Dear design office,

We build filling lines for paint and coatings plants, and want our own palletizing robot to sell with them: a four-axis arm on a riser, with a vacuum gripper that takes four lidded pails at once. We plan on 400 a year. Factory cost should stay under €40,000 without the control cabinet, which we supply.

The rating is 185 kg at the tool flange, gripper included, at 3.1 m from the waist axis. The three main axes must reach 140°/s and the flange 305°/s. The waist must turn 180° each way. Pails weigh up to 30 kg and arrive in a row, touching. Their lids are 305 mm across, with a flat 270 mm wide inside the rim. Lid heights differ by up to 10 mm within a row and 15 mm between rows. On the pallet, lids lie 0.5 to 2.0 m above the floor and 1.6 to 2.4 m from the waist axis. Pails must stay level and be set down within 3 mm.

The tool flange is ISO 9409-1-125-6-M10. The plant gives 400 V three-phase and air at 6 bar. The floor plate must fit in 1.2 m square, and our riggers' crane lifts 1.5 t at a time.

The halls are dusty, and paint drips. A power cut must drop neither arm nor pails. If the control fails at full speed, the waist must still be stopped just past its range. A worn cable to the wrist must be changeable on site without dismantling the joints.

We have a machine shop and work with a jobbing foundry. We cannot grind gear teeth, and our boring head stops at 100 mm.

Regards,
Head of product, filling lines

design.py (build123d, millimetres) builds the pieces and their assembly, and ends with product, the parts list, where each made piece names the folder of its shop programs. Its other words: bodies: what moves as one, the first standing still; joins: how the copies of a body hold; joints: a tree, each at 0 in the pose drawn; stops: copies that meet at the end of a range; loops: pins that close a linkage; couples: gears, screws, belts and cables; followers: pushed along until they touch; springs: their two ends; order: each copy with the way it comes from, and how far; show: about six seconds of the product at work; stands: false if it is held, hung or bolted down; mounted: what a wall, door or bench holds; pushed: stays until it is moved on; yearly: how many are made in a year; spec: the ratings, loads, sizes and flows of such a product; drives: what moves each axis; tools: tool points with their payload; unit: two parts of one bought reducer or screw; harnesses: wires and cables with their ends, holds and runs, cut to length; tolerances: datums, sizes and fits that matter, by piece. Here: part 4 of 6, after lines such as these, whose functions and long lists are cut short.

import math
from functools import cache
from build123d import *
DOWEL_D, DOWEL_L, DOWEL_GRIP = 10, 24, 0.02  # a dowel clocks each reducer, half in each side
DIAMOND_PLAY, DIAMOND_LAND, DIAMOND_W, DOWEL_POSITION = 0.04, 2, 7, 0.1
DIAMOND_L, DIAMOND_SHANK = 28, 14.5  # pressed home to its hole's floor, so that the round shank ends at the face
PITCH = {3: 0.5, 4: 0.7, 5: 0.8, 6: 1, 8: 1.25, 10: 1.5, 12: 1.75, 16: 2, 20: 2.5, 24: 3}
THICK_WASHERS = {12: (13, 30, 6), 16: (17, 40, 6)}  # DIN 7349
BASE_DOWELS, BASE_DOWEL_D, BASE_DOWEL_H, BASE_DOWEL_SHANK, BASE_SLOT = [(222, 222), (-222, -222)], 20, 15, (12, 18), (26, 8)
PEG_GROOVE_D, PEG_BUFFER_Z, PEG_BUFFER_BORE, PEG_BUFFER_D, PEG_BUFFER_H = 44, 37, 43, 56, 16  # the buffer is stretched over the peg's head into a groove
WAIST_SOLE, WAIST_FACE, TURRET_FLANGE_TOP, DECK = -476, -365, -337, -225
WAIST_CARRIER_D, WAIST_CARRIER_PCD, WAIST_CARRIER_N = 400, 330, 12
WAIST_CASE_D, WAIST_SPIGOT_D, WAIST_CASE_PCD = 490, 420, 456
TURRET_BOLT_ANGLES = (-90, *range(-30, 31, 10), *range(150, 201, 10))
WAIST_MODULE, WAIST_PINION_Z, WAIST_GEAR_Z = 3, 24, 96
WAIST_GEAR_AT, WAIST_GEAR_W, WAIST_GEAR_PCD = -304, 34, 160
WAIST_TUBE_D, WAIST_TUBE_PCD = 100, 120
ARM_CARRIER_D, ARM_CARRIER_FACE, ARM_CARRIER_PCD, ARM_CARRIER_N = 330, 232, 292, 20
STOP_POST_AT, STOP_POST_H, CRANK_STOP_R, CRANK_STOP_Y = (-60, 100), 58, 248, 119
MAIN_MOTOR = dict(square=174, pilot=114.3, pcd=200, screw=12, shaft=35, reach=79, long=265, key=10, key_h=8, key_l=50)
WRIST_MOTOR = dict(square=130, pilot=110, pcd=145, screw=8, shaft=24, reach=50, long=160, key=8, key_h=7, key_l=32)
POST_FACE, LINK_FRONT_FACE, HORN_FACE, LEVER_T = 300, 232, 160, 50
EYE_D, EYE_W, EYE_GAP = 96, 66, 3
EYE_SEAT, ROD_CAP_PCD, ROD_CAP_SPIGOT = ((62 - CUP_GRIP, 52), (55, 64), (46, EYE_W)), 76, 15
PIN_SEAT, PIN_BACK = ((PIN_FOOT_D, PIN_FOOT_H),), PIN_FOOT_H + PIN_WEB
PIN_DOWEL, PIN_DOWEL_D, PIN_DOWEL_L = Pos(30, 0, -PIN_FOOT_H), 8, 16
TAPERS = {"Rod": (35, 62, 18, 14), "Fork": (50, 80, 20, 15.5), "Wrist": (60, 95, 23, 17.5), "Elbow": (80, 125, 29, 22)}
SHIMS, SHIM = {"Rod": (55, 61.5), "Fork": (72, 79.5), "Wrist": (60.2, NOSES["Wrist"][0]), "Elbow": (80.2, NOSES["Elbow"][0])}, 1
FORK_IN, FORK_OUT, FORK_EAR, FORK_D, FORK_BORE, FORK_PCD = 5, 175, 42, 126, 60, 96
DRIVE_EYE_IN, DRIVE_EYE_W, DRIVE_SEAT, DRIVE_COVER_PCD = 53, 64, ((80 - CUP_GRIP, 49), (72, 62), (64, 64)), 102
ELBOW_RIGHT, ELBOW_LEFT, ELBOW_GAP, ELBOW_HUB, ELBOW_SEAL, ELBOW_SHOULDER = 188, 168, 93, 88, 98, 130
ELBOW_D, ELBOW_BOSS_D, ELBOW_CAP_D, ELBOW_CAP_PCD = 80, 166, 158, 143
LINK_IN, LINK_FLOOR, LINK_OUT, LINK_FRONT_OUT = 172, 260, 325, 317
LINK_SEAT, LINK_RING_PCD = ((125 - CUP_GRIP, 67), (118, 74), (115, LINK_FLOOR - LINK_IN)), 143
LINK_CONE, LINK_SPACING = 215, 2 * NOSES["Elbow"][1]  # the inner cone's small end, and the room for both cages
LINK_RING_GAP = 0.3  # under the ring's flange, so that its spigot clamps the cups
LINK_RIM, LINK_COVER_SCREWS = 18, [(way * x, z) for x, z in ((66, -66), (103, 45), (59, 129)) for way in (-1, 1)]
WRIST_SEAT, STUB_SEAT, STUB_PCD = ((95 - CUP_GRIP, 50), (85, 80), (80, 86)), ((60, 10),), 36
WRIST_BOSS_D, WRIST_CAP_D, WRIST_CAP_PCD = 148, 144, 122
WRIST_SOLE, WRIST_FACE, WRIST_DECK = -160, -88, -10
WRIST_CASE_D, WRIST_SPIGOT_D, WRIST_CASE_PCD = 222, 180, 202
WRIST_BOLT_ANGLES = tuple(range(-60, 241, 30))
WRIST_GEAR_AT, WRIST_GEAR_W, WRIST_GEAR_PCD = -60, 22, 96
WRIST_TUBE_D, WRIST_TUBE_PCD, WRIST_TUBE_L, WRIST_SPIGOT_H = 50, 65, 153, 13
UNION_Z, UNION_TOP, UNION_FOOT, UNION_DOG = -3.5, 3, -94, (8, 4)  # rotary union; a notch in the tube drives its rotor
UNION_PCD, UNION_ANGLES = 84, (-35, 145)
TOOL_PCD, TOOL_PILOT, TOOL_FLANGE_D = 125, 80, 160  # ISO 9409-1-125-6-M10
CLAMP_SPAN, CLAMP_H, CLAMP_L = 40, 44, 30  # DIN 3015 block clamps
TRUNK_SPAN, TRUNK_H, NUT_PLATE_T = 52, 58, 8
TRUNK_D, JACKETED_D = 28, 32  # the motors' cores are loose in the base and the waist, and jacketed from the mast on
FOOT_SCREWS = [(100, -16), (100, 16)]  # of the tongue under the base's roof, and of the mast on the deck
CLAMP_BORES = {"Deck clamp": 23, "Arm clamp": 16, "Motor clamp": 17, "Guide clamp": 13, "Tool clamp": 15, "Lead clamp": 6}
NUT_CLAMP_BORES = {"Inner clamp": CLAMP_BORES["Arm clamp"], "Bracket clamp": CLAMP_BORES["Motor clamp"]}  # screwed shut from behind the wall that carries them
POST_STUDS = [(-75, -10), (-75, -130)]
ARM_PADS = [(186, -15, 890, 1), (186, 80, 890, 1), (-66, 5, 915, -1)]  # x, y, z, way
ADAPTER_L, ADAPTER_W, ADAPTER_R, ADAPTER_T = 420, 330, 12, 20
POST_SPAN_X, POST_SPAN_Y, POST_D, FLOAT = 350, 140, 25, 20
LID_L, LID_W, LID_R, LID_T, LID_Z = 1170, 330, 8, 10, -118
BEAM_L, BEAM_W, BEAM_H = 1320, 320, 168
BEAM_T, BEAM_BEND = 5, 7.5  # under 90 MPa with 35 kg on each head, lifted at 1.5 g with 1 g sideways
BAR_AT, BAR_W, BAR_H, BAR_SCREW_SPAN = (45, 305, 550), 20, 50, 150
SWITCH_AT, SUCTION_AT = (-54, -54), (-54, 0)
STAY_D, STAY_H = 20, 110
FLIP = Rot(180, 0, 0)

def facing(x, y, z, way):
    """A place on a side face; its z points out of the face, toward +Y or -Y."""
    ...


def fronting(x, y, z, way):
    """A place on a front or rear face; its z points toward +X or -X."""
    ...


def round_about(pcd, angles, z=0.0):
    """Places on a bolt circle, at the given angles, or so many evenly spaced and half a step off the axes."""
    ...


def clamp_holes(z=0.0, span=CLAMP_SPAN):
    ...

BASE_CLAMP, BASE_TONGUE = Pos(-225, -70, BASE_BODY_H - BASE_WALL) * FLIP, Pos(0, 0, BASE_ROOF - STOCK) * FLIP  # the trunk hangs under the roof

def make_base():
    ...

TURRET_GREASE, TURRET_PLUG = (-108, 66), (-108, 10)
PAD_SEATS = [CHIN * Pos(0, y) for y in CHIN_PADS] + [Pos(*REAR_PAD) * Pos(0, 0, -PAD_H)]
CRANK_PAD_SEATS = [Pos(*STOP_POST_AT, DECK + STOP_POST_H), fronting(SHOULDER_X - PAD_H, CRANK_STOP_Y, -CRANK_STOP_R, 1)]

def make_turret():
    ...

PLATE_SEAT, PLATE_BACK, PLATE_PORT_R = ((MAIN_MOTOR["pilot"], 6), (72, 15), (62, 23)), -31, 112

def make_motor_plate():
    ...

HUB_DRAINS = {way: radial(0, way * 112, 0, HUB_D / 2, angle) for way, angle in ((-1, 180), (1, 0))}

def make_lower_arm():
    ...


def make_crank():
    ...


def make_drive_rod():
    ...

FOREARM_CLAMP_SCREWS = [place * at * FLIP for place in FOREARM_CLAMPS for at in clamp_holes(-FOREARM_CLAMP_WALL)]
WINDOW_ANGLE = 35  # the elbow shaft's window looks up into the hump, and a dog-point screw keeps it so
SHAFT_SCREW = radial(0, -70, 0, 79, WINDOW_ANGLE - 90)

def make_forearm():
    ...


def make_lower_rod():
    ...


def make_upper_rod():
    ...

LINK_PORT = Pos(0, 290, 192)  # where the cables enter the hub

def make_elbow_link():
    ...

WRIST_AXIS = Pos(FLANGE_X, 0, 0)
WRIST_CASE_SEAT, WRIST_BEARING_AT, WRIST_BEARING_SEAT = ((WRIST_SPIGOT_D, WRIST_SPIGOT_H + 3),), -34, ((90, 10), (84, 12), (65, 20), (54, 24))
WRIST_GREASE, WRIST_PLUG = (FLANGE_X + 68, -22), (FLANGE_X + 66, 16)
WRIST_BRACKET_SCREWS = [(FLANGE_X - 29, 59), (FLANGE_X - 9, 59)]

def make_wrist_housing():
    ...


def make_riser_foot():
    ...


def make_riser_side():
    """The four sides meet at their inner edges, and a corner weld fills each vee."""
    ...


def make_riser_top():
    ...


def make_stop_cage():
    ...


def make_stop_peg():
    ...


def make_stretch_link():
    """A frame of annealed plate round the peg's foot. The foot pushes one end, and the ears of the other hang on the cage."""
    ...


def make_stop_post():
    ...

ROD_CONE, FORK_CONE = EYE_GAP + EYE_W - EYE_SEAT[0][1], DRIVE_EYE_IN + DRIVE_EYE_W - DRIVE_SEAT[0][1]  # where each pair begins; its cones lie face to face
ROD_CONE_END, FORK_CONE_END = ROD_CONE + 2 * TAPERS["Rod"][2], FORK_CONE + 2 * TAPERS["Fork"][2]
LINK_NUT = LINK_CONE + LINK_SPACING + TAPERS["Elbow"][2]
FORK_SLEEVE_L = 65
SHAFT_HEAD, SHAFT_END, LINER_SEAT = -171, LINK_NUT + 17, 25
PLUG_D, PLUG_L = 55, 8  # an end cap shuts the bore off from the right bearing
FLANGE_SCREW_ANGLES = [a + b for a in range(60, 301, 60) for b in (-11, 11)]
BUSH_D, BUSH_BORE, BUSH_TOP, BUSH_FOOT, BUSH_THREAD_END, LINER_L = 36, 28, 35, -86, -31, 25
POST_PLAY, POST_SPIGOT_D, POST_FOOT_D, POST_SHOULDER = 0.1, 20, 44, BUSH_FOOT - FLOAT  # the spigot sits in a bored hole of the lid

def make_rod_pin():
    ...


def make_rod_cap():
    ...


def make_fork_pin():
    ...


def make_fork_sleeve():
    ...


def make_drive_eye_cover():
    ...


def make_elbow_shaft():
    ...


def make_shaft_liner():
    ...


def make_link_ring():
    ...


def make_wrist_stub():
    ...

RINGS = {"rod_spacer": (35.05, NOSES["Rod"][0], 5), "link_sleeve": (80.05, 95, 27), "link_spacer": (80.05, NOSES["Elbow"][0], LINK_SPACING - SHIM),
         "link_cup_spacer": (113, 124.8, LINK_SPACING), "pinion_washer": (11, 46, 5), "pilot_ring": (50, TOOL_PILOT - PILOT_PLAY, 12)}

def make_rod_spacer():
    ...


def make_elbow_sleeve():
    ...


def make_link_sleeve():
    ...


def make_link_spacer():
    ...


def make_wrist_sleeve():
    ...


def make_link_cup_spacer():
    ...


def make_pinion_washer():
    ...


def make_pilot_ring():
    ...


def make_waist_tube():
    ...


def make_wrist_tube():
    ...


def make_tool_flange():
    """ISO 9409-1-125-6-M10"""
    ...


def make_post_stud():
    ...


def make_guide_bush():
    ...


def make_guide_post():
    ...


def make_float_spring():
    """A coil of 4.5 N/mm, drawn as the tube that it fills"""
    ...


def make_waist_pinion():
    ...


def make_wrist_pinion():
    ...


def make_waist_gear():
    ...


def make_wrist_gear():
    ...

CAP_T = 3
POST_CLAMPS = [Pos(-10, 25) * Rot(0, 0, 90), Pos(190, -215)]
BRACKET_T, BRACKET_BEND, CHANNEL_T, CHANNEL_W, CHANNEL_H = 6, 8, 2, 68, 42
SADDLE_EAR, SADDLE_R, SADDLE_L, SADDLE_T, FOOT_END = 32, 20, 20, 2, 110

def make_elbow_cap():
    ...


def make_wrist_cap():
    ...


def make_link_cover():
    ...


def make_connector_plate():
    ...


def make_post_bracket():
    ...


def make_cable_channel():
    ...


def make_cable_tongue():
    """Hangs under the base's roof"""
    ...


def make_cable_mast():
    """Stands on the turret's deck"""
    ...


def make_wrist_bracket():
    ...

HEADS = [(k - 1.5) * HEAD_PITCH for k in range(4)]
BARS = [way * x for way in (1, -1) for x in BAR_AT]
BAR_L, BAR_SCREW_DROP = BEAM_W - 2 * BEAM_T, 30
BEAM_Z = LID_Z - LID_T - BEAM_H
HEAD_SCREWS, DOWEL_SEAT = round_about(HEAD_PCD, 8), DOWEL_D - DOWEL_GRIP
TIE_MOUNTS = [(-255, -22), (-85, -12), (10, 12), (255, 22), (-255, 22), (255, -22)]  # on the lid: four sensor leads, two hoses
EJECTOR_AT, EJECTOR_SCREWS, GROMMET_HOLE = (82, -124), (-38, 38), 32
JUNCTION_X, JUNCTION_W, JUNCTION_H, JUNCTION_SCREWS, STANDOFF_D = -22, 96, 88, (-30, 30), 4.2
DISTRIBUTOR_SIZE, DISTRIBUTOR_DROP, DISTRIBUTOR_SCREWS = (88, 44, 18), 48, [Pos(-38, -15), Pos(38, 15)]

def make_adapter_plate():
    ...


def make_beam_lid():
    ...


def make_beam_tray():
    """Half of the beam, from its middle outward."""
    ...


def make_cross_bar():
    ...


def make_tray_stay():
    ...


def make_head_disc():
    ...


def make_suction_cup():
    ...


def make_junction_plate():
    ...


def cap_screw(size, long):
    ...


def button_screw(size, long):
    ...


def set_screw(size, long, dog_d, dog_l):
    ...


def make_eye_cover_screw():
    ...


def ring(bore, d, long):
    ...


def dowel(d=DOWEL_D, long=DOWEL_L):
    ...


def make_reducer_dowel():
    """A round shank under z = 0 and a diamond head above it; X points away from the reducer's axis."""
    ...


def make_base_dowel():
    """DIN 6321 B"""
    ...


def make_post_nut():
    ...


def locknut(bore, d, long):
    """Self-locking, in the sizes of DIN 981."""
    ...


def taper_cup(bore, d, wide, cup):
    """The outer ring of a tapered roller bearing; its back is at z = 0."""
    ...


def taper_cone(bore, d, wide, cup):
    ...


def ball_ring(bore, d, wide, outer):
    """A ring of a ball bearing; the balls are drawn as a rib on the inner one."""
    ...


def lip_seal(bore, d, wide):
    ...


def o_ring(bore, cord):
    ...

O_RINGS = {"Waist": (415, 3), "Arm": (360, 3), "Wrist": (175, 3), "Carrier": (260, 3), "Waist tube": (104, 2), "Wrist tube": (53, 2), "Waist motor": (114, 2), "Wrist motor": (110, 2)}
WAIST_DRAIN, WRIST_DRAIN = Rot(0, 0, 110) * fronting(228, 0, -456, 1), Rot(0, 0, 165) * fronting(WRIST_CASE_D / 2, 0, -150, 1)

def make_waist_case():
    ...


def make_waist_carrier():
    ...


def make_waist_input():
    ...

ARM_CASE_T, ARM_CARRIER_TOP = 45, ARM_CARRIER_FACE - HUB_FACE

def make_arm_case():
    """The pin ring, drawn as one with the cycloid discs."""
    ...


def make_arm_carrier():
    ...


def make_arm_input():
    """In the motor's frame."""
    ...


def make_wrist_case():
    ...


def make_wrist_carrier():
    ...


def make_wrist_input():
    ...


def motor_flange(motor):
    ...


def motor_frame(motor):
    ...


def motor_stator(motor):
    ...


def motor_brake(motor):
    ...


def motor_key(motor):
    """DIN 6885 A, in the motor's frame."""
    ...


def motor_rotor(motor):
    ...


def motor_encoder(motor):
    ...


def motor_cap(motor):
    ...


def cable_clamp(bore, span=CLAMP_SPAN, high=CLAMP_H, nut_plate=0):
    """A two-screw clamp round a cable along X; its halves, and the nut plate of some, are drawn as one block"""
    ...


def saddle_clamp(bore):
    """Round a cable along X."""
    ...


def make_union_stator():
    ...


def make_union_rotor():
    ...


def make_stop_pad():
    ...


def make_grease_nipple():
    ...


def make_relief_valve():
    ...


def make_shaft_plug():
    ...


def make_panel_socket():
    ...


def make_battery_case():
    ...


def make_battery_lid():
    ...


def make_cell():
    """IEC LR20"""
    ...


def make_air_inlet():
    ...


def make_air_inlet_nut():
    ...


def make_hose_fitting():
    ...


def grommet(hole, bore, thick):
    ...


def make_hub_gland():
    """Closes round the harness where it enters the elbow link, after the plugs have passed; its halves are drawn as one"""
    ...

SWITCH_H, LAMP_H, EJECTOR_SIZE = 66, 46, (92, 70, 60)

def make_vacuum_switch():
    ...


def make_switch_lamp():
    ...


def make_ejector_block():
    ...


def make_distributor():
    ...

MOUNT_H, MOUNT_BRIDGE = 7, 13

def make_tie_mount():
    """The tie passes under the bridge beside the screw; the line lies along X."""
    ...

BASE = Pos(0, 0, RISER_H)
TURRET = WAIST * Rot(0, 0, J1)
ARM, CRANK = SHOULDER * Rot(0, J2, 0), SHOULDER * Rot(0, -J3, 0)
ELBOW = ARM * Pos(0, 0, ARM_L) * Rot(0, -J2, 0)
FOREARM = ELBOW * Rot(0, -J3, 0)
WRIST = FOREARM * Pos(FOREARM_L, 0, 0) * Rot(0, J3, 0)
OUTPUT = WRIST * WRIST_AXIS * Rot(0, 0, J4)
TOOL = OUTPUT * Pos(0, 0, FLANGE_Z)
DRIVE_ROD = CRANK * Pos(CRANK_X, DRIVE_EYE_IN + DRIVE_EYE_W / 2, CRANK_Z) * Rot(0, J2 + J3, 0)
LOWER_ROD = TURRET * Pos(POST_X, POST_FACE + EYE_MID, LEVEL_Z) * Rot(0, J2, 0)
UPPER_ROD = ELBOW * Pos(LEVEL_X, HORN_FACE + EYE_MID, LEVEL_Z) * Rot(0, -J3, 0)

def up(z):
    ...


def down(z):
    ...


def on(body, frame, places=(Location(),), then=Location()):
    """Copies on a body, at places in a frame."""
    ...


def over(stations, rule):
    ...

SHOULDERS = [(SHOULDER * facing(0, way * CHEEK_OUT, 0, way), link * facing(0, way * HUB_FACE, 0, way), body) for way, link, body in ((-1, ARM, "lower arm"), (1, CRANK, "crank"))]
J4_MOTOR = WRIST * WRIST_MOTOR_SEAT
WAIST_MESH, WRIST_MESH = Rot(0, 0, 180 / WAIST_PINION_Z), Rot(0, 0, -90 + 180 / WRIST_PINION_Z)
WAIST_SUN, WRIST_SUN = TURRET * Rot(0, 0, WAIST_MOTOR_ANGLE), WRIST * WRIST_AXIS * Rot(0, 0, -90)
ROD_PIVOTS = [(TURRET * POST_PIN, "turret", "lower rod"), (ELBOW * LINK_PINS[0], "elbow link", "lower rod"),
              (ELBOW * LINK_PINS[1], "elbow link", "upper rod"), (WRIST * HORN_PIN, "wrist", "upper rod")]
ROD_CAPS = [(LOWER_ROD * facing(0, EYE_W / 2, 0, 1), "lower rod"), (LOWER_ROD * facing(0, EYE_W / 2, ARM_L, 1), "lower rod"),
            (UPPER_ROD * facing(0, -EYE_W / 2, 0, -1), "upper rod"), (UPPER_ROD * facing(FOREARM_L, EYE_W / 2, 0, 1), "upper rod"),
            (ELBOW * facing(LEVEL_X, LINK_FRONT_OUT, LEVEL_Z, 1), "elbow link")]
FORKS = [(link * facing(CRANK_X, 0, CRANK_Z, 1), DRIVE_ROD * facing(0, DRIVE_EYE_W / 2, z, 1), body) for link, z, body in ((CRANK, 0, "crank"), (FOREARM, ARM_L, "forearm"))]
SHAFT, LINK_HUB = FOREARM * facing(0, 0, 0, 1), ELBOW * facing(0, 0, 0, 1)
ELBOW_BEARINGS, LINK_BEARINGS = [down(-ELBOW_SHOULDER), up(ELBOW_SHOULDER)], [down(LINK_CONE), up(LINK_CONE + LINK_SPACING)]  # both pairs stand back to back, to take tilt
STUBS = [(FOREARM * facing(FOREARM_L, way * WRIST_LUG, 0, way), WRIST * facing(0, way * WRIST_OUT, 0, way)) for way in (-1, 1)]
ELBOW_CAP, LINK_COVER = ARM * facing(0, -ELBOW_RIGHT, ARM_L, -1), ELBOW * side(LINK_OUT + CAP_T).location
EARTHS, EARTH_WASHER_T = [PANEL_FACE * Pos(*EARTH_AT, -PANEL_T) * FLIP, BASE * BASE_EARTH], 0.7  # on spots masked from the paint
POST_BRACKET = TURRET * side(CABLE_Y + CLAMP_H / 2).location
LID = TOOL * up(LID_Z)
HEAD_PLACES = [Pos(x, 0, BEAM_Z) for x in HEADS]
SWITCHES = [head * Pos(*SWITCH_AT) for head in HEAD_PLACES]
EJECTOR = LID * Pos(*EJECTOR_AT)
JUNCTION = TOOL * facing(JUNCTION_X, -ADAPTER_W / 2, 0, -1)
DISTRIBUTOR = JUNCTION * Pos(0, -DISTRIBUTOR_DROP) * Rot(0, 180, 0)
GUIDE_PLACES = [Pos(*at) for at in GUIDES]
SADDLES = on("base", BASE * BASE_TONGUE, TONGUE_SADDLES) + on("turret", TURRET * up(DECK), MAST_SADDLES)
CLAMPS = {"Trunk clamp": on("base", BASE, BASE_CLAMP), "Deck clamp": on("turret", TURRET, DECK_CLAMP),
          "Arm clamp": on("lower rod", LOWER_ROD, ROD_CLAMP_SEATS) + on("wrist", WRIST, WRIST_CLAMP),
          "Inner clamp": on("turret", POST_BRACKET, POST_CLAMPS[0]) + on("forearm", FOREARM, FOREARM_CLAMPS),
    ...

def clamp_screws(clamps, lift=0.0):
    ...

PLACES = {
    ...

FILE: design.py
    "Grease plug": on("turret", TURRET, Pos(*TURRET_PLUG, DECK)) + over(SHOULDERS, lambda cheek, hub, link: on("turret", cheek, Pos(-PLATE_PORT_R, 0))) + on("wrist", WRIST, Pos(*WRIST_PLUG, WRIST_DECK)),
    "Drain plug": [(body, at * up(-0.5)) for body, at in on("turret", TURRET, WAIST_DRAIN) + on("lower arm", ARM, HUB_DRAINS[-1]) + on("crank", CRANK, HUB_DRAINS[1]) + on("wrist", WRIST * WRIST_AXIS, WRIST_DRAIN)],
    "Stop pad": on("turret", TURRET, PAD_SEATS) + on("lower arm", ARM, [fronting(*at) for at in ARM_PADS]) + on("turret", TURRET, CRANK_PAD_SEATS),
    "Stop post": on("turret", TURRET, Pos(*STOP_POST_AT, DECK)),
    "Forearm": on("forearm", FOREARM),
    "Elbow shaft": on("forearm", SHAFT * Rot(0, 0, -WINDOW_ANGLE)),
    "Shaft screw": on("forearm", FOREARM, SHAFT_SCREW),
    "Shaft liner": on("forearm", SHAFT),
    "Shaft plug": on("forearm", SHAFT, up(SHAFT_HEAD + 1)),
    "Elbow shim": on("forearm", SHAFT, [up(-ELBOW_SHOULDER), down(ELBOW_SHOULDER), down(LINK_CONE + LINK_SPACING)]),
    "Elbow sleeve": on("forearm", SHAFT, [down(-ELBOW_HUB), up(ELBOW_HUB)]),
    "Elbow cup": on("lower arm", SHAFT, ELBOW_BEARINGS) + on("elbow link", SHAFT, LINK_BEARINGS),
    "Elbow cone": on("forearm", SHAFT, ELBOW_BEARINGS + LINK_BEARINGS),
    "Elbow seal": on("lower arm", SHAFT, [down(-ELBOW_SEAL), up(ELBOW_SEAL)]) + on("elbow link", SHAFT, up(LINK_IN + 1)),
    "Elbow outer seal": on("lower arm", SHAFT, down(ELBOW_LEFT)),
    "Link sleeve": on("forearm", SHAFT, up(159)),
    "Link spacer": on("forearm", SHAFT, up(LINK_CONE)),
    "Link cup spacer": on("elbow link", SHAFT, up(LINK_CONE)),
    "Elbow locknut": on("forearm", SHAFT, up(LINK_NUT)),
    "Elbow link": on("elbow link", ELBOW),
    "Link ring": on("elbow link", LINK_HUB, up(LINK_FLOOR + LINK_RING_GAP)),
    "Link ring screw": on("elbow link", LINK_HUB, round_about(LINK_RING_PCD, 6, LINK_FLOOR + LINK_RING_GAP + 6)),
    "Link cover": on("elbow link", LINK_COVER),
    "Link cover screw": on("elbow link", LINK_COVER, [Pos(*at) for at in LINK_COVER_SCREWS], FLIP),
    "Hub gland": on("elbow link", ELBOW, LINK_PORT),
    "Elbow cap": on("lower arm", ELBOW_CAP),
    "Elbow cap screw": on("lower arm", ELBOW_CAP, round_about(ELBOW_CAP_PCD, 4, CAP_T)),
    "Drive rod": on("drive rod", DRIVE_ROD),
    "Fork pin": over(FORKS, lambda fork, eye, link: on(link, fork, up(FORK_OUT))),
    "Fork pin screw": over(FORKS, lambda fork, eye, link: on(link, fork, round_about(FORK_PCD, 4, FORK_OUT + 6))),
    "Fork sleeve": over(FORKS, lambda fork, eye, link: on(link, fork, up(FORK_CONE - FORK_SLEEVE_L))),
    "Fork sleeve screw": over(FORKS, lambda fork, eye, link: on(link, fork, down(17))),
    "Fork cone": over(FORKS, lambda fork, eye, link: on(link, fork, [up(FORK_CONE), down(FORK_CONE_END)])),
    "Fork cup": over(FORKS, lambda fork, eye, link: on("drive rod", fork, [up(FORK_CONE), down(FORK_CONE_END)])),
    "Fork shim": over(FORKS, lambda fork, eye, link: on("drive rod", fork, up(FORK_CONE_END))),
    "Fork seal": over(FORKS, lambda fork, eye, link: on("drive rod", fork, [up(55), down(125)])),
    "Drive eye cover": over(FORKS, lambda fork, eye, link: on("drive rod", eye)),
    "Eye cover screw": over(FORKS, lambda fork, eye, link: on("drive rod", eye, round_about(DRIVE_COVER_PCD, 4, 10))),
    "Lower rod": on("lower rod", LOWER_ROD),
    "Upper rod": on("upper rod", UPPER_ROD * Rot(0, 90, 0)),
    "Rod pin": over(ROD_PIVOTS, lambda at, lever, rod: on(lever, at)),
    "Pin dowel": over(ROD_PIVOTS, lambda at, lever, rod: on(lever, at, PIN_DOWEL, up(-PIN_DOWEL_L / 2))),
    "Rod pin washer": over(ROD_PIVOTS, lambda at, lever, rod: on(lever, at, down(-PIN_BACK))),
    "Rod pin screw": over(ROD_PIVOTS, lambda at, lever, rod: on(lever, at, down(-PIN_BACK - THICK_WASHERS[16][2]))),
    "Rod spacer": over(ROD_PIVOTS, lambda at, lever, rod: on(lever, at, up(ROD_CONE_END))),
    "Rod locknut": over(ROD_PIVOTS, lambda at, lever, rod: on(lever, at, up(ROD_CONE_END + RINGS["rod_spacer"][2]))),
    "Rod cone": over(ROD_PIVOTS, lambda at, lever, rod: on(lever, at, [up(ROD_CONE), down(ROD_CONE_END)])),
    "Rod cup": over(ROD_PIVOTS, lambda at, lever, rod: on(rod, at, [up(ROD_CONE), down(ROD_CONE_END)])),
    "Rod shim": over(ROD_PIVOTS, lambda at, lever, rod: on(rod, at, up(ROD_CONE_END))),
    "Rod seal": over(ROD_PIVOTS, lambda at, lever, rod: on(rod, at, up(EYE_GAP + EYE_W - EYE_SEAT[1][1]))),
    "Rod cap": over(ROD_CAPS, lambda at, body: on(body, at)),
    "Rod cap screw": over(ROD_CAPS, lambda at, body: on(body, at, round_about(ROD_CAP_PCD, 4, 4))),
    "Wrist housing": on("wrist", WRIST),
    "Wrist stub": over(STUBS, lambda lug, ear: on("forearm", lug)),
    "Wrist stub screw": over(STUBS, lambda lug, ear: on("forearm", lug, round_about(STUB_PCD, 4, 71))),
    "Wrist sleeve": over(STUBS, lambda lug, ear: on("forearm", lug)),
    "Wrist shim": over(STUBS, lambda lug, ear: on("forearm", lug, down(40))),
    "Wrist cone": over(STUBS, lambda lug, ear: on("forearm", lug, up(40))),
    "Wrist cup": over(STUBS, lambda lug, ear: on("wrist", lug, up(40))),
    "Wrist pivot seal": over(STUBS, lambda lug, ear: on("wrist", lug, up(10))),
    "Wrist cap": over(STUBS, lambda lug, ear: on("wrist", ear)),
    "Wrist cap screw": over(STUBS, lambda lug, ear: on("wrist", ear, round_about(WRIST_CAP_PCD, 4, CAP_T))),
    "Wrist case": on("wrist", WRIST * WRIST_AXIS),
    "Wrist O-ring": on("wrist", WRIST * WRIST_AXIS, up(WRIST_FACE + 4.5)),
    "Wrist case screw": on("wrist", WRIST * WRIST_AXIS, round_about(WRIST_CASE_PCD, WRIST_BOLT_ANGLES, -143), FLIP),
    "Wrist carrier": on("flange", OUTPUT),
    "Wrist input": on("J4 gear", WRIST_SUN),
    "Wrist gear": on("J4 gear", WRIST_SUN, up(WRIST_GEAR_AT)),
    "Wrist gear screw": on("J4 gear", WRIST_SUN, round_about(WRIST_GEAR_PCD, 4, WRIST_GEAR_AT + WRIST_GEAR_W - 7)),
    "Wrist bearing inner": on("J4 gear", WRIST_SUN, up(WRIST_BEARING_AT)),
    "Wrist bearing outer": on("wrist", WRIST_SUN, up(WRIST_BEARING_AT)),
    "Wrist tube seal": on("wrist", WRIST_SUN, down(WRIST_BEARING_AT + 20)),
    "Wrist tube": on("flange", OUTPUT, up(WRIST_SOLE + 3)),
    "Wrist tube O-ring": on("flange", OUTPUT, up(WRIST_SOLE + 3.8)),
    "Wrist tube screw": on("flange", OUTPUT, round_about(WRIST_TUBE_PCD, 4, WRIST_SOLE - 1), FLIP),
    "Union stator": on("wrist", WRIST * WRIST_AXIS),
    "Union rotor": on("flange", OUTPUT),
    "Union screw": on("wrist", WRIST * WRIST_AXIS, round_about(UNION_PCD, UNION_ANGLES, UNION_TOP - 4)),
    "Tool flange": on("flange", TOOL),
    "Tool flange screw": on("flange", TOOL, round_about(TOOL_PCD, FLANGE_SCREW_ANGLES, 9), FLIP),
    **{f"Wrist motor {part}": on("wrist", J4_MOTOR) for part in ("frame", "stator", "brake", "encoder", "cap")},
    **{name: on("J4 rotor", J4_MOTOR * WRIST_MESH) for name in ("Wrist motor rotor", "Wrist key", "Wrist pinion")},
    "Wrist motor O-ring": on("wrist", J4_MOTOR, up(-1.5)),
    "Wrist motor screw": on("wrist", J4_MOTOR, round_about(WRIST_MOTOR["pcd"], 4, motor_flange(WRIST_MOTOR))),
    "Cable tongue": on("base", BASE, BASE_TONGUE),
    "Cable mast": on("turret", TURRET, up(DECK)),
    "Trunk saddle": SADDLES[:1],
    "Mast saddle": SADDLES[1:],
    "Saddle screw": over(SADDLES, lambda body, at: on(body, at, clamp_holes(SADDLE_T, TRUNK_SPAN))),
    "Wrist bracket": on("wrist", WRIST, up(WRIST_DECK)),
    "Bracket screw": on("turret", TURRET, [Pos(*at, DECK + BRACKET_T) for at in FOOT_SCREWS]) + on("wrist", WRIST, [Pos(*at, WRIST_DECK + BRACKET_T) for at in WRIST_BRACKET_SCREWS])
    + on("base", BASE * BASE_TONGUE, [Pos(*at, BRACKET_T) for at in FOOT_SCREWS]),
    "Post stud": on("turret", TURRET, [facing(x, POST_FACE, z, 1) for x, z in POST_STUDS]),
    "Post bracket": on("turret", POST_BRACKET, up(-BRACKET_T)),
    "Post bracket screw": on("turret", POST_BRACKET, [Pos(x, z, -BRACKET_T) for x, z in POST_STUDS], FLIP),
    **CLAMPS,
    "Trunk screw": on("base", BASE * BASE_CLAMP, clamp_holes(TRUNK_H, TRUNK_SPAN)),
    "Clamp screw": clamp_screws(CLAMPS["Deck clamp"] + CLAMPS["Arm clamp"][3:] + CLAMPS["Motor clamp"]),
    "Short clamp screw": on("turret", POST_BRACKET, [place * at for place in POST_CLAMPS for at in clamp_holes(-BRACKET_T)], FLIP) + clamp_screws(CLAMPS["Guide clamp"] + CLAMPS["Tool clamp"] + CLAMPS["Lead clamp"]),
    "Forearm clamp screw": on("forearm", FOREARM, FOREARM_CLAMP_SCREWS),
    "Cable channel": on("lower rod", LOWER_ROD, Plane((0, EYE_W / 2 + CLAMP_H + CHANNEL_T, 0), x_dir=(0, 0, 1), z_dir=(0, -1, 0)).location),
    "Channel screw": clamp_screws(CLAMPS["Arm clamp"][:3], CHANNEL_T),
    "Pilot ring": on("flange", TOOL, up(-6)),
    "Tool dowel": on("flange", TOOL, Pos(TOOL_PCD / 2, 0, -12)),
    "Adapter plate": on("flange", TOOL),
    "Adapter screw": on("flange", TOOL, round_about(TOOL_PCD, 6, -ADAPTER_T), FLIP),
    "Guide bush": on("flange", TOOL, GUIDE_PLACES),
    "Bush liner": on("flange", TOOL, GUIDE_PLACES, down(BUSH_TOP - 1)) + on("flange", TOOL, GUIDE_PLACES, up(BUSH_FOOT + 3)),
    "Bush locknut": on("flange", TOOL, GUIDE_PLACES, down(-ADAPTER_T)),
    "Guide post": on("beam", TOOL, GUIDE_PLACES),
    "Foot washer": on("beam", LID, GUIDE_PLACES, down(-LID_T)),
    "Guide post screw": on("beam", LID, GUIDE_PLACES, down(-LID_T - THICK_WASHERS[12][2])),
    "Post washer": on("beam", TOOL, GUIDE_PLACES, up(BUSH_TOP)),
    "Post nut": on("beam", TOOL, GUIDE_PLACES, up(BUSH_TOP + THICK_WASHERS[16][2])),
    "Float spring": on("beam", TOOL, GUIDE_PLACES, up(POST_SHOULDER)),
    "Beam lid": on("beam", LID, up(-LID_T)),
    "Cross bar": on("beam", LID, [Pos(x, 0, -LID_T) for x in BARS]),
    "Lid screw": on("beam", LID, [Pos(x, way * BAR_SCREW_SPAN / 2) for x in BARS for way in (1, -1)]),
    "Beam tray": on("beam", TOOL * up(BEAM_Z), [Location(), Rot(0, 0, 180)]),
    "Tray screw": on("beam", LID, [facing(x, way * BEAM_W / 2, -LID_T - BAR_SCREW_DROP, way) for way in (-1, 1) for x in BARS]),
    "Tray stay": on("beam", TOOL, HEAD_PLACES, up(STAY_H)),
    "Stay screw": on("beam", TOOL, [head * facing(0, way * BEAM_W / 2, STAY_H, way) for way in (-1, 1) for head in HEAD_PLACES]),
    "Head disc": on("beam", TOOL, HEAD_PLACES),
    "Suction cup": on("beam", TOOL, HEAD_PLACES),
    "Head screw": on("beam", TOOL, [head * at for head in HEAD_PLACES for at in HEAD_SCREWS], up(BEAM_T)),
    "Hose fitting": on("beam", TOOL, HEAD_PLACES, Pos(*SUCTION_AT)),
    "Vacuum switch": on("beam", TOOL, SWITCHES),
    "Switch lamp": on("beam", TOOL, SWITCHES, facing(0, -12, LAMP_H, -1)),
    "Lid grommet": on("beam", LID, [Pos(x, 0) for x in HEADS]),
    "Ejector block": on("beam", EJECTOR),
    "Ejector screw": on("beam", EJECTOR, [Pos(x, 0, EJECTOR_SIZE[2] - 8) for x in EJECTOR_SCREWS]),
    "Junction plate": on("flange", JUNCTION),
    "Junction plate screw": on("flange", JUNCTION, [Pos(x, -ADAPTER_T / 2, CAP_T) for x in JUNCTION_SCREWS]),
    "Standoff": on("flange", DISTRIBUTOR * up(-CAP_T), DISTRIBUTOR_SCREWS),
    "Distributor": on("flange", DISTRIBUTOR),
    "Distributor screw": on("flange", DISTRIBUTOR * up(DISTRIBUTOR_SIZE[2] - 8), DISTRIBUTOR_SCREWS),
    "Tie mount": on("beam", LID, [Pos(*at) for at in TIE_MOUNTS]),
    "Mount screw": on("beam", LID, [Pos(*at, MOUNT_H - 4) for at in TIE_MOUNTS]),
}


def copies(name, piece):
    return [place * piece for body, place in PLACES[name]]


if __name__ == "__main__":
    assembly = Compound(children=[
        *copies("Riser foot", make_riser_foot()),  # Riser foot
        *copies("Riser side", make_riser_side()),  # Riser side
        *copies("Riser top", make_riser_top()),  # Riser top
        *copies("Base", make_base()),  # Base
        *copies("Base washer", ring(21, 37, 3)),  # Base washer
        *copies("Base screw", cap_screw(20, 70)),  # Base screw
        *copies("Base dowel", make_base_dowel()),  # Base dowel
        *copies("Stop cage", make_stop_cage()),  # Stop cage
        *copies("Cage screw", cap_screw(12, 40)),  # Cage screw
        *copies("Stretch link", make_stretch_link()),  # Stretch link
        *copies("Stop peg", make_stop_peg()),  # Stop peg
        *copies("Peg buffer", ring(PEG_BUFFER_BORE, PEG_BUFFER_D, PEG_BUFFER_H)),  # Peg buffer
        *copies("Connector plate", make_connector_plate()),  # Connector plate
        *copies("Connector plate screw", cap_screw(6, 16)),  # Connector plate screw
        *copies("Panel socket", make_panel_socket()),  # Panel socket
        *copies("Panel screw", cap_screw(4, 10)),  # Panel screw
        *copies("Battery case", make_battery_case()),  # Battery case
        *copies("Cell", make_cell()),  # Cell
        *copies("Battery lid", make_battery_lid()),  # Battery lid
        *copies("Battery lid screw", cap_screw(4, 12)),  # Battery lid screw
        *copies("Air inlet", make_air_inlet()),  # Air inlet
        *copies("Air inlet nut", make_air_inlet_nut()),  # Air inlet nut
        *copies("Earth washer", ring(6.4, 11, EARTH_WASHER_T)),  # Earth washer
        *copies("Earth screw", cap_screw(6, 8)),  # Earth screw
        *copies("Waist carrier", make_waist_carrier()),  # Waist carrier
        *copies("Waist case", make_waist_case()),  # Waist case
        *copies("Waist input", make_waist_input()),  # Waist input
        *copies("Waist O-ring", o_ring(*O_RINGS["Waist"])),  # Waist O-ring
        *copies("Waist carrier screw", cap_screw(16, 60)),  # Waist carrier screw
        *copies("Waist tube", make_waist_tube()),  # Waist tube
        *copies("Waist tube O-ring", o_ring(*O_RINGS["Waist tube"])),  # Waist tube O-ring
        *copies("Waist tube screw", cap_screw(6, 16)),  # Waist tube screw
        *copies("Waist gear", make_waist_gear()),  # Waist gear
        *copies("Waist gear screw", cap_screw(8, 40)),  # Waist gear screw
        *copies("Waist bearing inner", ball_ring(120, 150, 16, False)),  # Waist bearing inner
        *copies("Waist bearing outer", ball_ring(120, 150, 16, True)),  # Waist bearing outer
        *copies("Waist seal", lip_seal(100, 120, 12)),  # Waist seal
        *copies("Turret", make_turret()),  # Turret
        *copies("Turret screw", cap_screw(16, 60)),  # Turret screw
        *copies("Reducer dowel", make_reducer_dowel()),  # Reducer dowel
        *copies("Main motor frame", motor_frame(MAIN_MOTOR)),  # Main motor frame
        *copies("Main motor stator", motor_stator(MAIN_MOTOR)),  # Main motor stator
        *copies("Main motor brake", motor_brake(MAIN_MOTOR)),  # Main motor brake
        *copies("Main motor encoder", motor_encoder(MAIN_MOTOR)),  # Main motor encoder
        *copies("Main motor cap", motor_cap(MAIN_MOTOR)),  # Main motor cap
        *copies("Main motor rotor", motor_rotor(MAIN_MOTOR)),  # Main motor rotor
        *copies("Main key", motor_key(MAIN_MOTOR)),  # Main key
        *copies("Main motor screw", cap_screw(12, 35)),  # Main motor screw
        *copies("Waist motor O-ring", o_ring(*O_RINGS["Waist motor"])),  # Waist motor O-ring
        *copies("Waist pinion", make_waist_pinion()),  # Waist pinion
        *copies("Pinion washer", make_pinion_washer()),  # Pinion washer
        *copies("Pinion screw", button_screw(10, 25)),  # Pinion screw
        *copies("Lower arm", make_lower_arm()),  # Lower arm
        *copies("Crank", make_crank()),  # Crank
        *copies("Arm case", make_arm_case()),  # Arm case
        *copies("Arm O-ring", o_ring(*O_RINGS["Arm"])),  # Arm O-ring
        *copies("Arm case screw", cap_screw(12, 65)),  # Arm case screw
        *copies("Arm carrier", make_arm_carrier()),  # Arm carrier
        *copies("Carrier O-ring", o_ring(*O_RINGS["Carrier"])),  # Carrier O-ring
        *copies("Arm carrier screw", cap_screw(16, 45)),  # Arm carrier screw
        *copies("Motor plate", make_motor_plate()),  # Motor plate
        *copies("Motor plate screw", cap_screw(12, 35)),  # Motor plate screw
        *copies("Input seal", lip_seal(55, 72, 8)),  # Input seal
        *copies("Arm input", make_arm_input()),  # Arm input
        *copies("Arm input washer", ring(10.7, 16, 1.5)),  # Arm input washer
        *copies("Arm input screw", cap_screw(10, 70)),  # Arm input screw
        *copies("Grease nipple", make_grease_nipple()),  # Grease nipple
        *copies("Grease plug", cap_screw(8, 12)),  # Grease plug
        *copies("Drain plug", set_screw(8, 10, 6.8, 0.6)),  # Drain plug
        *copies("Pivot nipple", make_grease_nipple()),  # Pivot nipple
        *copies("Relief valve", make_relief_valve()),  # Relief valve
        *copies("Stop pad", make_stop_pad()),  # Stop pad
        *copies("Stop post", make_stop_post()),  # Stop post
        *copies("Forearm", make_forearm()),  # Forearm
        *copies("Elbow shaft", make_elbow_shaft()),  # Elbow shaft
        *copies("Shaft screw", set_screw(12, 45, 8.5, 6.2)),  # Shaft screw
        *copies("Shaft liner", make_shaft_liner()),  # Shaft liner
        *copies("Shaft plug", make_shaft_plug()),  # Shaft plug
        *copies("Elbow sleeve", make_elbow_sleeve()),  # Elbow sleeve
        *copies("Elbow cup", taper_cup(*TAPERS["Elbow"])),  # Elbow cup
        *copies("Elbow cone", taper_cone(*TAPERS["Elbow"])),  # Elbow cone
        *copies("Elbow shim", ring(*SHIMS["Elbow"], SHIM)),  # Elbow shim
        *copies("Elbow seal", lip_seal(95, 115, 12)),  # Elbow seal
        *copies("Elbow outer seal", lip_seal(95, 130, 8)),  # Elbow outer seal
        *copies("Link sleeve", make_link_sleeve()),  # Link sleeve
        *copies("Link spacer", make_link_spacer()),  # Link spacer
        *copies("Link cup spacer", make_link_cup_spacer()),  # Link cup spacer
        *copies("Elbow locknut", locknut(80, 105, 15)),  # Elbow locknut
        *copies("Elbow link", make_elbow_link()),  # Elbow link
        *copies("Link ring", make_link_ring()),  # Link ring
        *copies("Link ring screw", cap_screw(6, 16)),  # Link ring screw
        *copies("Link cover", make_link_cover()),  # Link cover
        *copies("Link cover screw", button_screw(5, 12)),  # Link cover screw
        *copies("Hub gland", make_hub_gland()),  # Hub gland
        *copies("Elbow cap", make_elbow_cap()),  # Elbow cap
        *copies("Elbow cap screw", button_screw(5, 12)),  # Elbow cap screw
        *copies("Drive rod", make_drive_rod()),  # Drive rod
        *copies("Fork pin", make_fork_pin()),  # Fork pin
        *copies("Fork pin screw", button_screw(6, 16)),  # Fork pin screw
        *copies("Fork sleeve", make_fork_sleeve()),  # Fork sleeve
        *copies("Fork sleeve screw", cap_screw(16, 40)),  # Fork sleeve screw
        *copies("Fork cone", taper_cone(*TAPERS["Fork"])),  # Fork cone
        *copies("Fork cup", taper_cup(*TAPERS["Fork"])),  # Fork cup
        *copies("Fork shim", ring(*SHIMS["Fork"], SHIM)),  # Fork shim
        *copies("Fork seal", lip_seal(60, 72, 7)),  # Fork seal
        *copies("Drive eye cover", make_drive_eye_cover()),  # Drive eye cover
        *copies("Eye cover screw", make_eye_cover_screw()),  # Eye cover screw
        *copies("Lower rod", make_lower_rod()),  # Lower rod
        *copies("Upper rod", make_upper_rod()),  # Upper rod
        *copies("Rod pin", make_rod_pin()),  # Rod pin
        *copies("Pin dowel", dowel(PIN_DOWEL_D, PIN_DOWEL_L)),  # Pin dowel
        *copies("Rod pin washer", ring(*THICK_WASHERS[16])),  # Rod pin washer
        *copies("Rod pin screw", cap_screw(16, 45)),  # Rod pin screw
        *copies("Rod spacer", make_rod_spacer()),  # Rod spacer
        *copies("Rod locknut", locknut(35, 52, 8)),  # Rod locknut
        *copies("Rod cone", taper_cone(*TAPERS["Rod"])),  # Rod cone
        *copies("Rod cup", taper_cup(*TAPERS["Rod"])),  # Rod cup
        *copies("Rod shim", ring(*SHIMS["Rod"], SHIM)),  # Rod shim
        *copies("Rod seal", lip_seal(42, 55, 7)),  # Rod seal
        *copies("Rod cap", make_rod_cap()),  # Rod cap
        *copies("Rod cap screw", button_screw(5, 12)),  # Rod cap screw
        *copies("Wrist housing", make_wrist_housing()),  # Wrist housing
        *copies("Wrist stub", make_wrist_stub()),  # Wrist stub
        *copies("Wrist stub screw", cap_screw(10, 100)),  # Wrist stub screw
        *copies("Wrist sleeve", make_wrist_sleeve()),  # Wrist sleeve
        *copies("Wrist cone", taper_cone(*TAPERS["Wrist"])),  # Wrist cone
        *copies("Wrist cup", taper_cup(*TAPERS["Wrist"])),  # Wrist cup
        *copies("Wrist shim", ring(*SHIMS["Wrist"], SHIM)),  # Wrist shim
        *copies("Wrist pivot seal", lip_seal(70, 85, 8)),  # Wrist pivot seal
        *copies("Wrist cap", make_wrist_cap()),  # Wrist cap
        *copies("Wrist cap screw", button_screw(5, 12)),  # Wrist cap screw
        *copies("Wrist case", make_wrist_case()),  # Wrist case
        *copies("Wrist O-ring", o_ring(*O_RINGS["Wrist"])),  # Wrist O-ring
        *copies("Wrist case screw", cap_screw(8, 70)),  # Wrist case screw
        *copies("Wrist carrier", make_wrist_carrier()),  # Wrist carrier
        *copies("Wrist input", make_wrist_input()),  # Wrist input
        *copies("Wrist gear", make_wrist_gear()),  # Wrist gear
        *copies("Wrist gear screw", cap_screw(6, 25)),  # Wrist gear screw
        *copies("Wrist bearing inner", ball_ring(70, 90, 10, False)),  # Wrist bearing inner
        *copies("Wrist bearing outer", ball_ring(70, 90, 10, True)),  # Wrist bearing outer
        *copies("Wrist tube seal", lip_seal(50, 65, 8)),  # Wrist tube seal
        *copies("Wrist tube", make_wrist_tube()),  # Wrist tube
        *copies("Wrist tube O-ring", o_ring(*O_RINGS["Wrist tube"])),  # Wrist tube O-ring
        *copies("Wrist tube screw", cap_screw(4, 12)),  # Wrist tube screw
        *copies("Union stator", make_union_stator()),  # Union stator
        *copies("Union rotor", make_union_rotor()),  # Union rotor

        *copies("Union screw", cap_screw(4, 16)),  # Union screw
        *copies("Tool flange", make_tool_flange()),  # Tool flange
        *copies("Tool flange screw", cap_screw(8, 25)),  # Tool flange screw
        *copies("Wrist motor frame", motor_frame(WRIST_MOTOR)),  # Wrist motor frame
        *copies("Wrist motor stator", motor_stator(WRIST_MOTOR)),  # Wrist motor stator
        *copies("Wrist motor brake", motor_brake(WRIST_MOTOR)),  # Wrist motor brake
        *copies("Wrist motor encoder", motor_encoder(WRIST_MOTOR)),  # Wrist motor encoder
        *copies("Wrist motor cap", motor_cap(WRIST_MOTOR)),  # Wrist motor cap
        *copies("Wrist motor rotor", motor_rotor(WRIST_MOTOR)),  # Wrist motor rotor
        *copies("Wrist key", motor_key(WRIST_MOTOR)),  # Wrist key
        *copies("Wrist pinion", make_wrist_pinion()),  # Wrist pinion
        *copies("Wrist motor O-ring", o_ring(*O_RINGS["Wrist motor"])),  # Wrist motor O-ring
        *copies("Wrist motor screw", cap_screw(8, 25)),  # Wrist motor screw
        *copies("Cable tongue", make_cable_tongue()),  # Cable tongue
        *copies("Cable mast", make_cable_mast()),  # Cable mast
        *copies("Trunk saddle", saddle_clamp(TRUNK_D)),  # Trunk saddle
        *copies("Mast saddle", saddle_clamp(JACKETED_D)),  # Mast saddle
        *copies("Saddle screw", button_screw(5, 8)),  # Saddle screw
        *copies("Wrist bracket", make_wrist_bracket()),  # Wrist bracket
        *copies("Bracket screw", cap_screw(6, 16)),  # Bracket screw
        *copies("Post stud", make_post_stud()),  # Post stud
        *copies("Post bracket", make_post_bracket()),  # Post bracket
        *copies("Post bracket screw", cap_screw(10, 20)),  # Post bracket screw
        *copies("Trunk clamp", cable_clamp(TRUNK_D, TRUNK_SPAN, TRUNK_H)),  # Trunk clamp
        *copies("Deck clamp", cable_clamp(CLAMP_BORES["Deck clamp"])),  # Deck clamp
        *copies("Arm clamp", cable_clamp(CLAMP_BORES["Arm clamp"])),  # Arm clamp
        *copies("Motor clamp", cable_clamp(CLAMP_BORES["Motor clamp"])),  # Motor clamp
        *copies("Guide clamp", cable_clamp(CLAMP_BORES["Guide clamp"])),  # Guide clamp
        *copies("Tool clamp", cable_clamp(CLAMP_BORES["Tool clamp"])),  # Tool clamp
        *copies("Lead clamp", cable_clamp(CLAMP_BORES["Lead clamp"])),  # Lead clamp
        *copies("Inner clamp", cable_clamp(NUT_CLAMP_BORES["Inner clamp"], nut_plate=NUT_PLATE_T)),  # Inner clamp
        *copies("Bracket clamp", cable_clamp(NUT_CLAMP_BORES["Bracket clamp"], nut_plate=NUT_PLATE_T)),  # Bracket clamp
        *copies("Trunk screw", cap_screw(6, 70)),  # Trunk screw
        *copies("Forearm clamp screw", button_screw(6, 60)),  # Forearm clamp screw
        *copies("Clamp screw", cap_screw(6, 55)),  # Clamp screw
        *copies("Short clamp screw", cap_screw(6, 50)),  # Short clamp screw
        *copies("Cable channel", make_cable_channel()),  # Cable channel
        *copies("Channel screw", cap_screw(6, 55)),  # Channel screw
        *copies("Pilot ring", make_pilot_ring()),  # Pilot ring
        *copies("Tool dowel", dowel()),  # Tool dowel
        *copies("Adapter plate", make_adapter_plate()),  # Adapter plate
        *copies("Adapter screw", cap_screw(10, 35)),  # Adapter screw
        *copies("Guide bush", make_guide_bush()),  # Guide bush
        *copies("Bush liner", ring(POST_D, BUSH_BORE, LINER_L)),  # Bush liner
        *copies("Bush locknut", locknut(35, 52, 8)),  # Bush locknut
        *copies("Guide post", make_guide_post()),  # Guide post
        *copies("Foot washer", ring(*THICK_WASHERS[12])),  # Foot washer
        *copies("Guide post screw", cap_screw(12, 25)),  # Guide post screw
        *copies("Post washer", ring(*THICK_WASHERS[16])),  # Post washer
        *copies("Post nut", make_post_nut()),  # Post nut
        *copies("Float spring", make_float_spring()),  # Float spring
        *copies("Beam lid", make_beam_lid()),  # Beam lid
        *copies("Cross bar", make_cross_bar()),  # Cross bar
        *copies("Lid screw", button_screw(8, 25)),  # Lid screw
        *copies("Beam tray", make_beam_tray()),  # Beam tray
        *copies("Tray screw", button_screw(8, 20)),  # Tray screw
        *copies("Tray stay", make_tray_stay()),  # Tray stay
        *copies("Stay screw", button_screw(10, 20)),  # Stay screw
        *copies("Head disc", make_head_disc()),  # Head disc
        *copies("Suction cup", make_suction_cup()),  # Suction cup
        *copies("Head screw", cap_screw(6, 12)),  # Head screw
        *copies("Hose fitting", make_hose_fitting()),  # Hose fitting
        *copies("Vacuum switch", make_vacuum_switch()),  # Vacuum switch
        *copies("Switch lamp", make_switch_lamp()),  # Switch lamp
        *copies("Lid grommet", grommet(GROMMET_HOLE, 26, LID_T)),  # Lid grommet
        *copies("Ejector block", make_ejector_block()),  # Ejector block
        *copies("Ejector screw", cap_screw(5, 60)),  # Ejector screw
        *copies("Junction plate", make_junction_plate()),  # Junction plate
        *copies("Junction plate screw", button_screw(5, 12)),  # Junction plate screw
        *copies("Standoff", ring(3, STANDOFF_D, 8)),  # Standoff
        *copies("Distributor", make_distributor()),  # Distributor
        *copies("Distributor screw", cap_screw(3, 12)),  # Distributor screw
        *copies("Tie mount", make_tie_mount()),  # Tie mount
        *copies("Mount screw", button_screw(5, 12)),  # Mount screw
    ])


# ---------------------------------------------------------------- parts list
YELLOW, GREY, DARK, BLACK, RED, BLACKENED = "#f2c61f paint", "#b4b7bd paint", "#3c3c40 paint", "#18181b paint", "#c8202c plastic", "blackened steel"
IRON, LIGHT_CAST, STEEL, C45, ALLOY = "ductile iron", "aluminium A356", "mild steel S235", "steel C45", "alloy steel 42CrMo4"
GEAR_STEEL, STAINLESS, LIGHT, LIGHT_SHEET, ACETAL = "case-hardening steel 16MnCr5", "stainless steel 304", "aluminium 6061-T6", "aluminium 5052-H32", "acetal (POM)"
WAIST_RATIO, ARM_RATIO, WRIST_RATIO = 36.34, 165, 36.57
WAIST_REDUCER = f"hollow cycloidal reducer, 4900 N m, {WAIST_RATIO}:1, with main bearings, output seal and drain port"
ARM_REDUCER = f"cycloidal reducer, 7000 N m, {ARM_RATIO}:1, with main bearings, output seal and input gear"
WRIST_REDUCER = f"hollow cycloidal reducer, 490 N m, {WRIST_RATIO}:1, with main bearings, output seal and drain port"
MAIN_SERVO = "AC servo motor 400 V 5.5 kW, 40 N m (115 peak), 4000 rpm, with 70 N m spring brake and absolute encoder"
WRIST_SERVO = "AC servo motor 400 V 1.8 kW, 8 N m (32 peak), 4000 rpm, with 8 N m spring brake and absolute encoder"
VACUUM_SWITCH = "vacuum sensor 24 V PNP with signal lamp and sealing ring"
UNION = "rotary union for one 8 mm air line, with an 8-way 24 V 2 A slip ring and leads on its rotor"


def made(folder, material, finish):
    return {"folder": folder, "material": material, "finish": finish}


def bought(name, finish, grams, threads=()):
    return {"bought": name, "finish": finish, "grams": grams} | ({"threads": threads} if threads else {})


def screw(name):
    return {"bought": name, "finish": BLACKENED}


def seal(bore, d, wide):
    return bought(f"FKM lip seal DIN 3760 {bore} x {d} x {wide}", "black rubber", round(d * wide / 25)) | {"material": "rubber FKM"}


def ground_gear(module, teeth, grams):
    return bought(f"spur gear, module {module}, {teeth} teeth, case-hardened to 60 HRC, flanks ground to ISO 1328 grade 5", "steel", grams) | {"material": GEAR_STEEL}


def thick_washer(size):
    return bought("hardened washer DIN 7349 {} x {} x {}".format(*THICK_WASHERS[size]), BLACKENED, round(THICK_WASHERS[size][1] ** 2 / 33)) | {"material": C45}


def point(frame, x=0.0, y=0.0, z=0.0):
    return [round(v, 3) for v in (frame * Pos(x, y, z)).position]


def way(frame, x=0.0, y=0.0, z=0.0):
    return [round(v, 6) for v in ((frame * Pos(x, y, z)).position - frame.position).normalized()]


def taps(size, depth, places, pitch=None):
    return [{"male": False, "d": size, "pitch": pitch or PITCH[size], "from": point(at), "to": point(at, z=-depth)} for at in places]


def stud(size, long, pitch=None):
    return [{"male": True, "d": size, "pitch": pitch or PITCH[size], "from": [0, 0, 0], "to": [0, 0, -long]}]


# Socket screws are class 12.9, buttons 10.9, and go in with thread locker, which also seals those that reach a grease room.
# The foundry solution treats and ages the A356 castings to T6 before they are machined.
# The caps of the pivots are bedded in flange sealant. The rod pins' screws get 220 N m, the wrist stubs' 45 N m, the posts' nuts 120 N m.
PIECES = {
    "Riser foot": made("riser_foot", STEEL, GREY),
    "Riser side": made("riser_side", STEEL, GREY),
    "Riser top": made("riser_top", STEEL, GREY),
    "Base": made("base", "cast iron", DARK),
    "Base washer": {"bought": "ISO7089 M20"},
    "Base screw": screw("ISO4762 M20x70"),
    "Base dowel": bought(f"hardened locating pin DIN 6321 B, {BASE_DOWEL_D} g6 x {BASE_DOWEL_H}", "steel", 50),
    "Stop cage": made("stop_cage", C45, BLACKENED),
    "Cage screw": screw("ISO4762 M12x40"),
    "Stretch link": made("stretch_link", STAINLESS, "stainless steel"),
    "Stop peg": made("stop_peg", ALLOY, BLACKENED),
    "Peg buffer": bought(f"urethane buffer ring {PEG_BUFFER_BORE} x {PEG_BUFFER_D} x {PEG_BUFFER_H}", "black plastic", 18) | {"material": "TPU"},
    "Connector plate": made("connector_plate", STEEL, DARK),
    "Connector plate screw": screw("ISO4762 M6x16"),
    "Panel socket": bought("heavy-duty panel socket size 16B, coded modular insert, 24 poles and PE, 400 V 25 A, with shield frame", "aluminium", 260),
    "Panel screw": screw("ISO4762 M4x10"),
    "Battery case": bought("battery case for four D cells, 6 V, with 0.5 A resettable fuse", "black plastic", 150, taps(4, 12, [up(6)])),
    "Cell": bought("alkaline cell LR20 1.5 V", "steel", 140),
    "Battery lid": bought("battery case lid with contact springs", "black plastic", 25),
    "Battery lid screw": screw("ISO4762 M4x12"),
    "Air inlet": bought("bulkhead push-in union for 8 mm hose", "nickel", 40, stud(16, 22, 1)),
    "Air inlet nut": bought("bulkhead nut M16x1", "nickel", 6, taps(16, 5, [up(5)], 1)),
    "Earth washer": bought("toothed washer DIN 6798 A 6.4", "zinc steel", 0.4),
    "Earth screw": screw("ISO4762 M6x8"),
    "Waist carrier": bought(WAIST_REDUCER, "steel", 98000, taps(16, -32, round_about(WAIST_CARRIER_PCD, WAIST_CARRIER_N, WAIST_SOLE)) + taps(6, -14, round_about(WAIST_TUBE_PCD, 4, WAIST_SOLE))),
    "Waist case": bought(WAIST_REDUCER, BLACK, 39000, taps(16, 34, round_about(WAIST_CASE_PCD, TURRET_BOLT_ANGLES, WAIST_FACE)) + taps(8, 14, [WAIST_DRAIN])),
    "Waist input": bought(WAIST_REDUCER, "steel", 8500, taps(8, 18, round_about(WAIST_GEAR_PCD, 6, WAIST_GEAR_AT))),
    "Waist carrier screw": screw("ISO4762 M16x60"),
    "Waist tube": made("waist_tube", C45, BLACKENED),
    "Waist tube screw": screw("ISO4762 M6x16"),
    "Waist gear": ground_gear(WAIST_MODULE, WAIST_GEAR_Z, 14200),
    "Waist gear screw": screw("ISO4762 M8x40"),
    "Waist bearing inner": bought("ball bearing 61824, 120 x 150 x 16", "steel", 320),
    "Waist bearing outer": bought("ball bearing 61824, 120 x 150 x 16", "steel", 320),
    "Waist seal": seal(100, 120, 12),
    "Turret": made("turret", IRON, YELLOW),
    "Turret screw": screw("ISO4762 M16x60"),
    "Reducer dowel": bought(f"hardened diamond locating pin {DOWEL_D} x {DIAMOND_L}, shank m6, head e7 with {DIAMOND_LAND} mm lands", "steel", 12),
    "Main motor frame": bought(MAIN_SERVO, BLACK, 8000),
    "Main motor stator": bought(MAIN_SERVO, "copper", 12000),
    "Main motor brake": bought(MAIN_SERVO, "steel", 3500),
    "Main motor encoder": bought(MAIN_SERVO, "black plastic", 300),
    "Main motor cap": bought(MAIN_SERVO, RED, 700),
    "Main motor rotor": bought(MAIN_SERVO, "steel", 8500, taps(10, -24, [up(-MAIN_MOTOR["reach"])])),
    "Main key": bought("parallel key DIN 6885 A 10x8x50", "steel", 30),
    "Main motor screw": screw("ISO4762 M12x35"),
    "Waist pinion": ground_gear(WAIST_MODULE, WAIST_PINION_Z, 1250),
    "Pinion washer": made("pinion_washer", C45, "steel"),
    "Pinion screw": screw("ISO7380 M10x25"),
    "Lower arm": made("lower_arm", IRON, YELLOW),
    "Crank": made("crank", IRON, YELLOW),
    "Arm case": bought(ARM_REDUCER, BLACK, 44000),
    "Arm case screw": screw("ISO4762 M12x65"),
    "Arm carrier": bought(ARM_REDUCER, "steel", 43000, taps(16, 28, round_about(ARM_CARRIER_PCD, ARM_CARRIER_N, ARM_CARRIER_TOP))),
    "Arm carrier screw": screw("ISO4762 M16x45"),
    "Motor plate": made("motor_plate", IRON, YELLOW),
    "Motor plate screw": screw("ISO4762 M12x35"),
    "Input seal": seal(55, 72, 8),
    "Arm input": bought(ARM_REDUCER, "steel", 1200),
    "Arm input washer": bought("bonded seal washer M10, 10.7 x 16 x 1.5", "zinc steel", 1),
    "Arm input screw": screw("ISO4762 M10x70"),
    "Grease nipple": bought("grease nipple DIN 71412 A M6", "zinc steel", 4, stud(6, 6)),
    "Grease plug": screw("ISO4762 M8x12"),  # lets the pressure off after greasing
    "Drain plug": screw("ISO4026 M8x10"),
    "Pivot nipple": bought("grease nipple DIN 71412 A M6", "zinc steel", 4, stud(6, 6)),
    "Relief valve": bought("grease relief valve M6, opens at 0.2 bar", "zinc steel", 3, stud(6, 6)),
    "Stop pad": bought("urethane buffer 50 x 20 with M10 stud", "black plastic", 90, stud(10, 15)),
    "Stop post": made("stop_post", C45, BLACKENED),
    "Forearm": made("forearm", LIGHT_CAST, YELLOW),
    "Elbow shaft": made("elbow_shaft", ALLOY, "steel"),
    "Shaft screw": bought("dog-point set screw ISO 4028 M12 x 45", BLACKENED, 30, stud(12, 38.8)),
    "Shaft liner": made("shaft_liner", ACETAL, "white plastic"),
    "Shaft plug": bought(f"rubber-covered steel end cap VK {PLUG_D} x {PLUG_L}", "black rubber", 22) | {"material": "rubber NBR"},
    "Elbow sleeve": made("elbow_sleeve", C45, "steel"),
    "Elbow cup": bought("tapered roller bearing 32016X, 80 x 125 x 29", "steel", 400),
    "Elbow cone": bought("tapered roller bearing 32016X, 80 x 125 x 29", "steel", 870),
    "Elbow seal": seal(95, 115, 12),
    "Elbow outer seal": seal(95, 130, 8),
    "Link sleeve": made("link_sleeve", C45, "steel"),
    "Link spacer": made("link_spacer", C45, "steel"),
    "Link cup spacer": made("link_cup_spacer", C45, "steel"),
    "Elbow locknut": bought("self-locking locknut DIN 981 KM16, M80x2", "steel", 400, taps(80, 15, [up(15)], 2)),
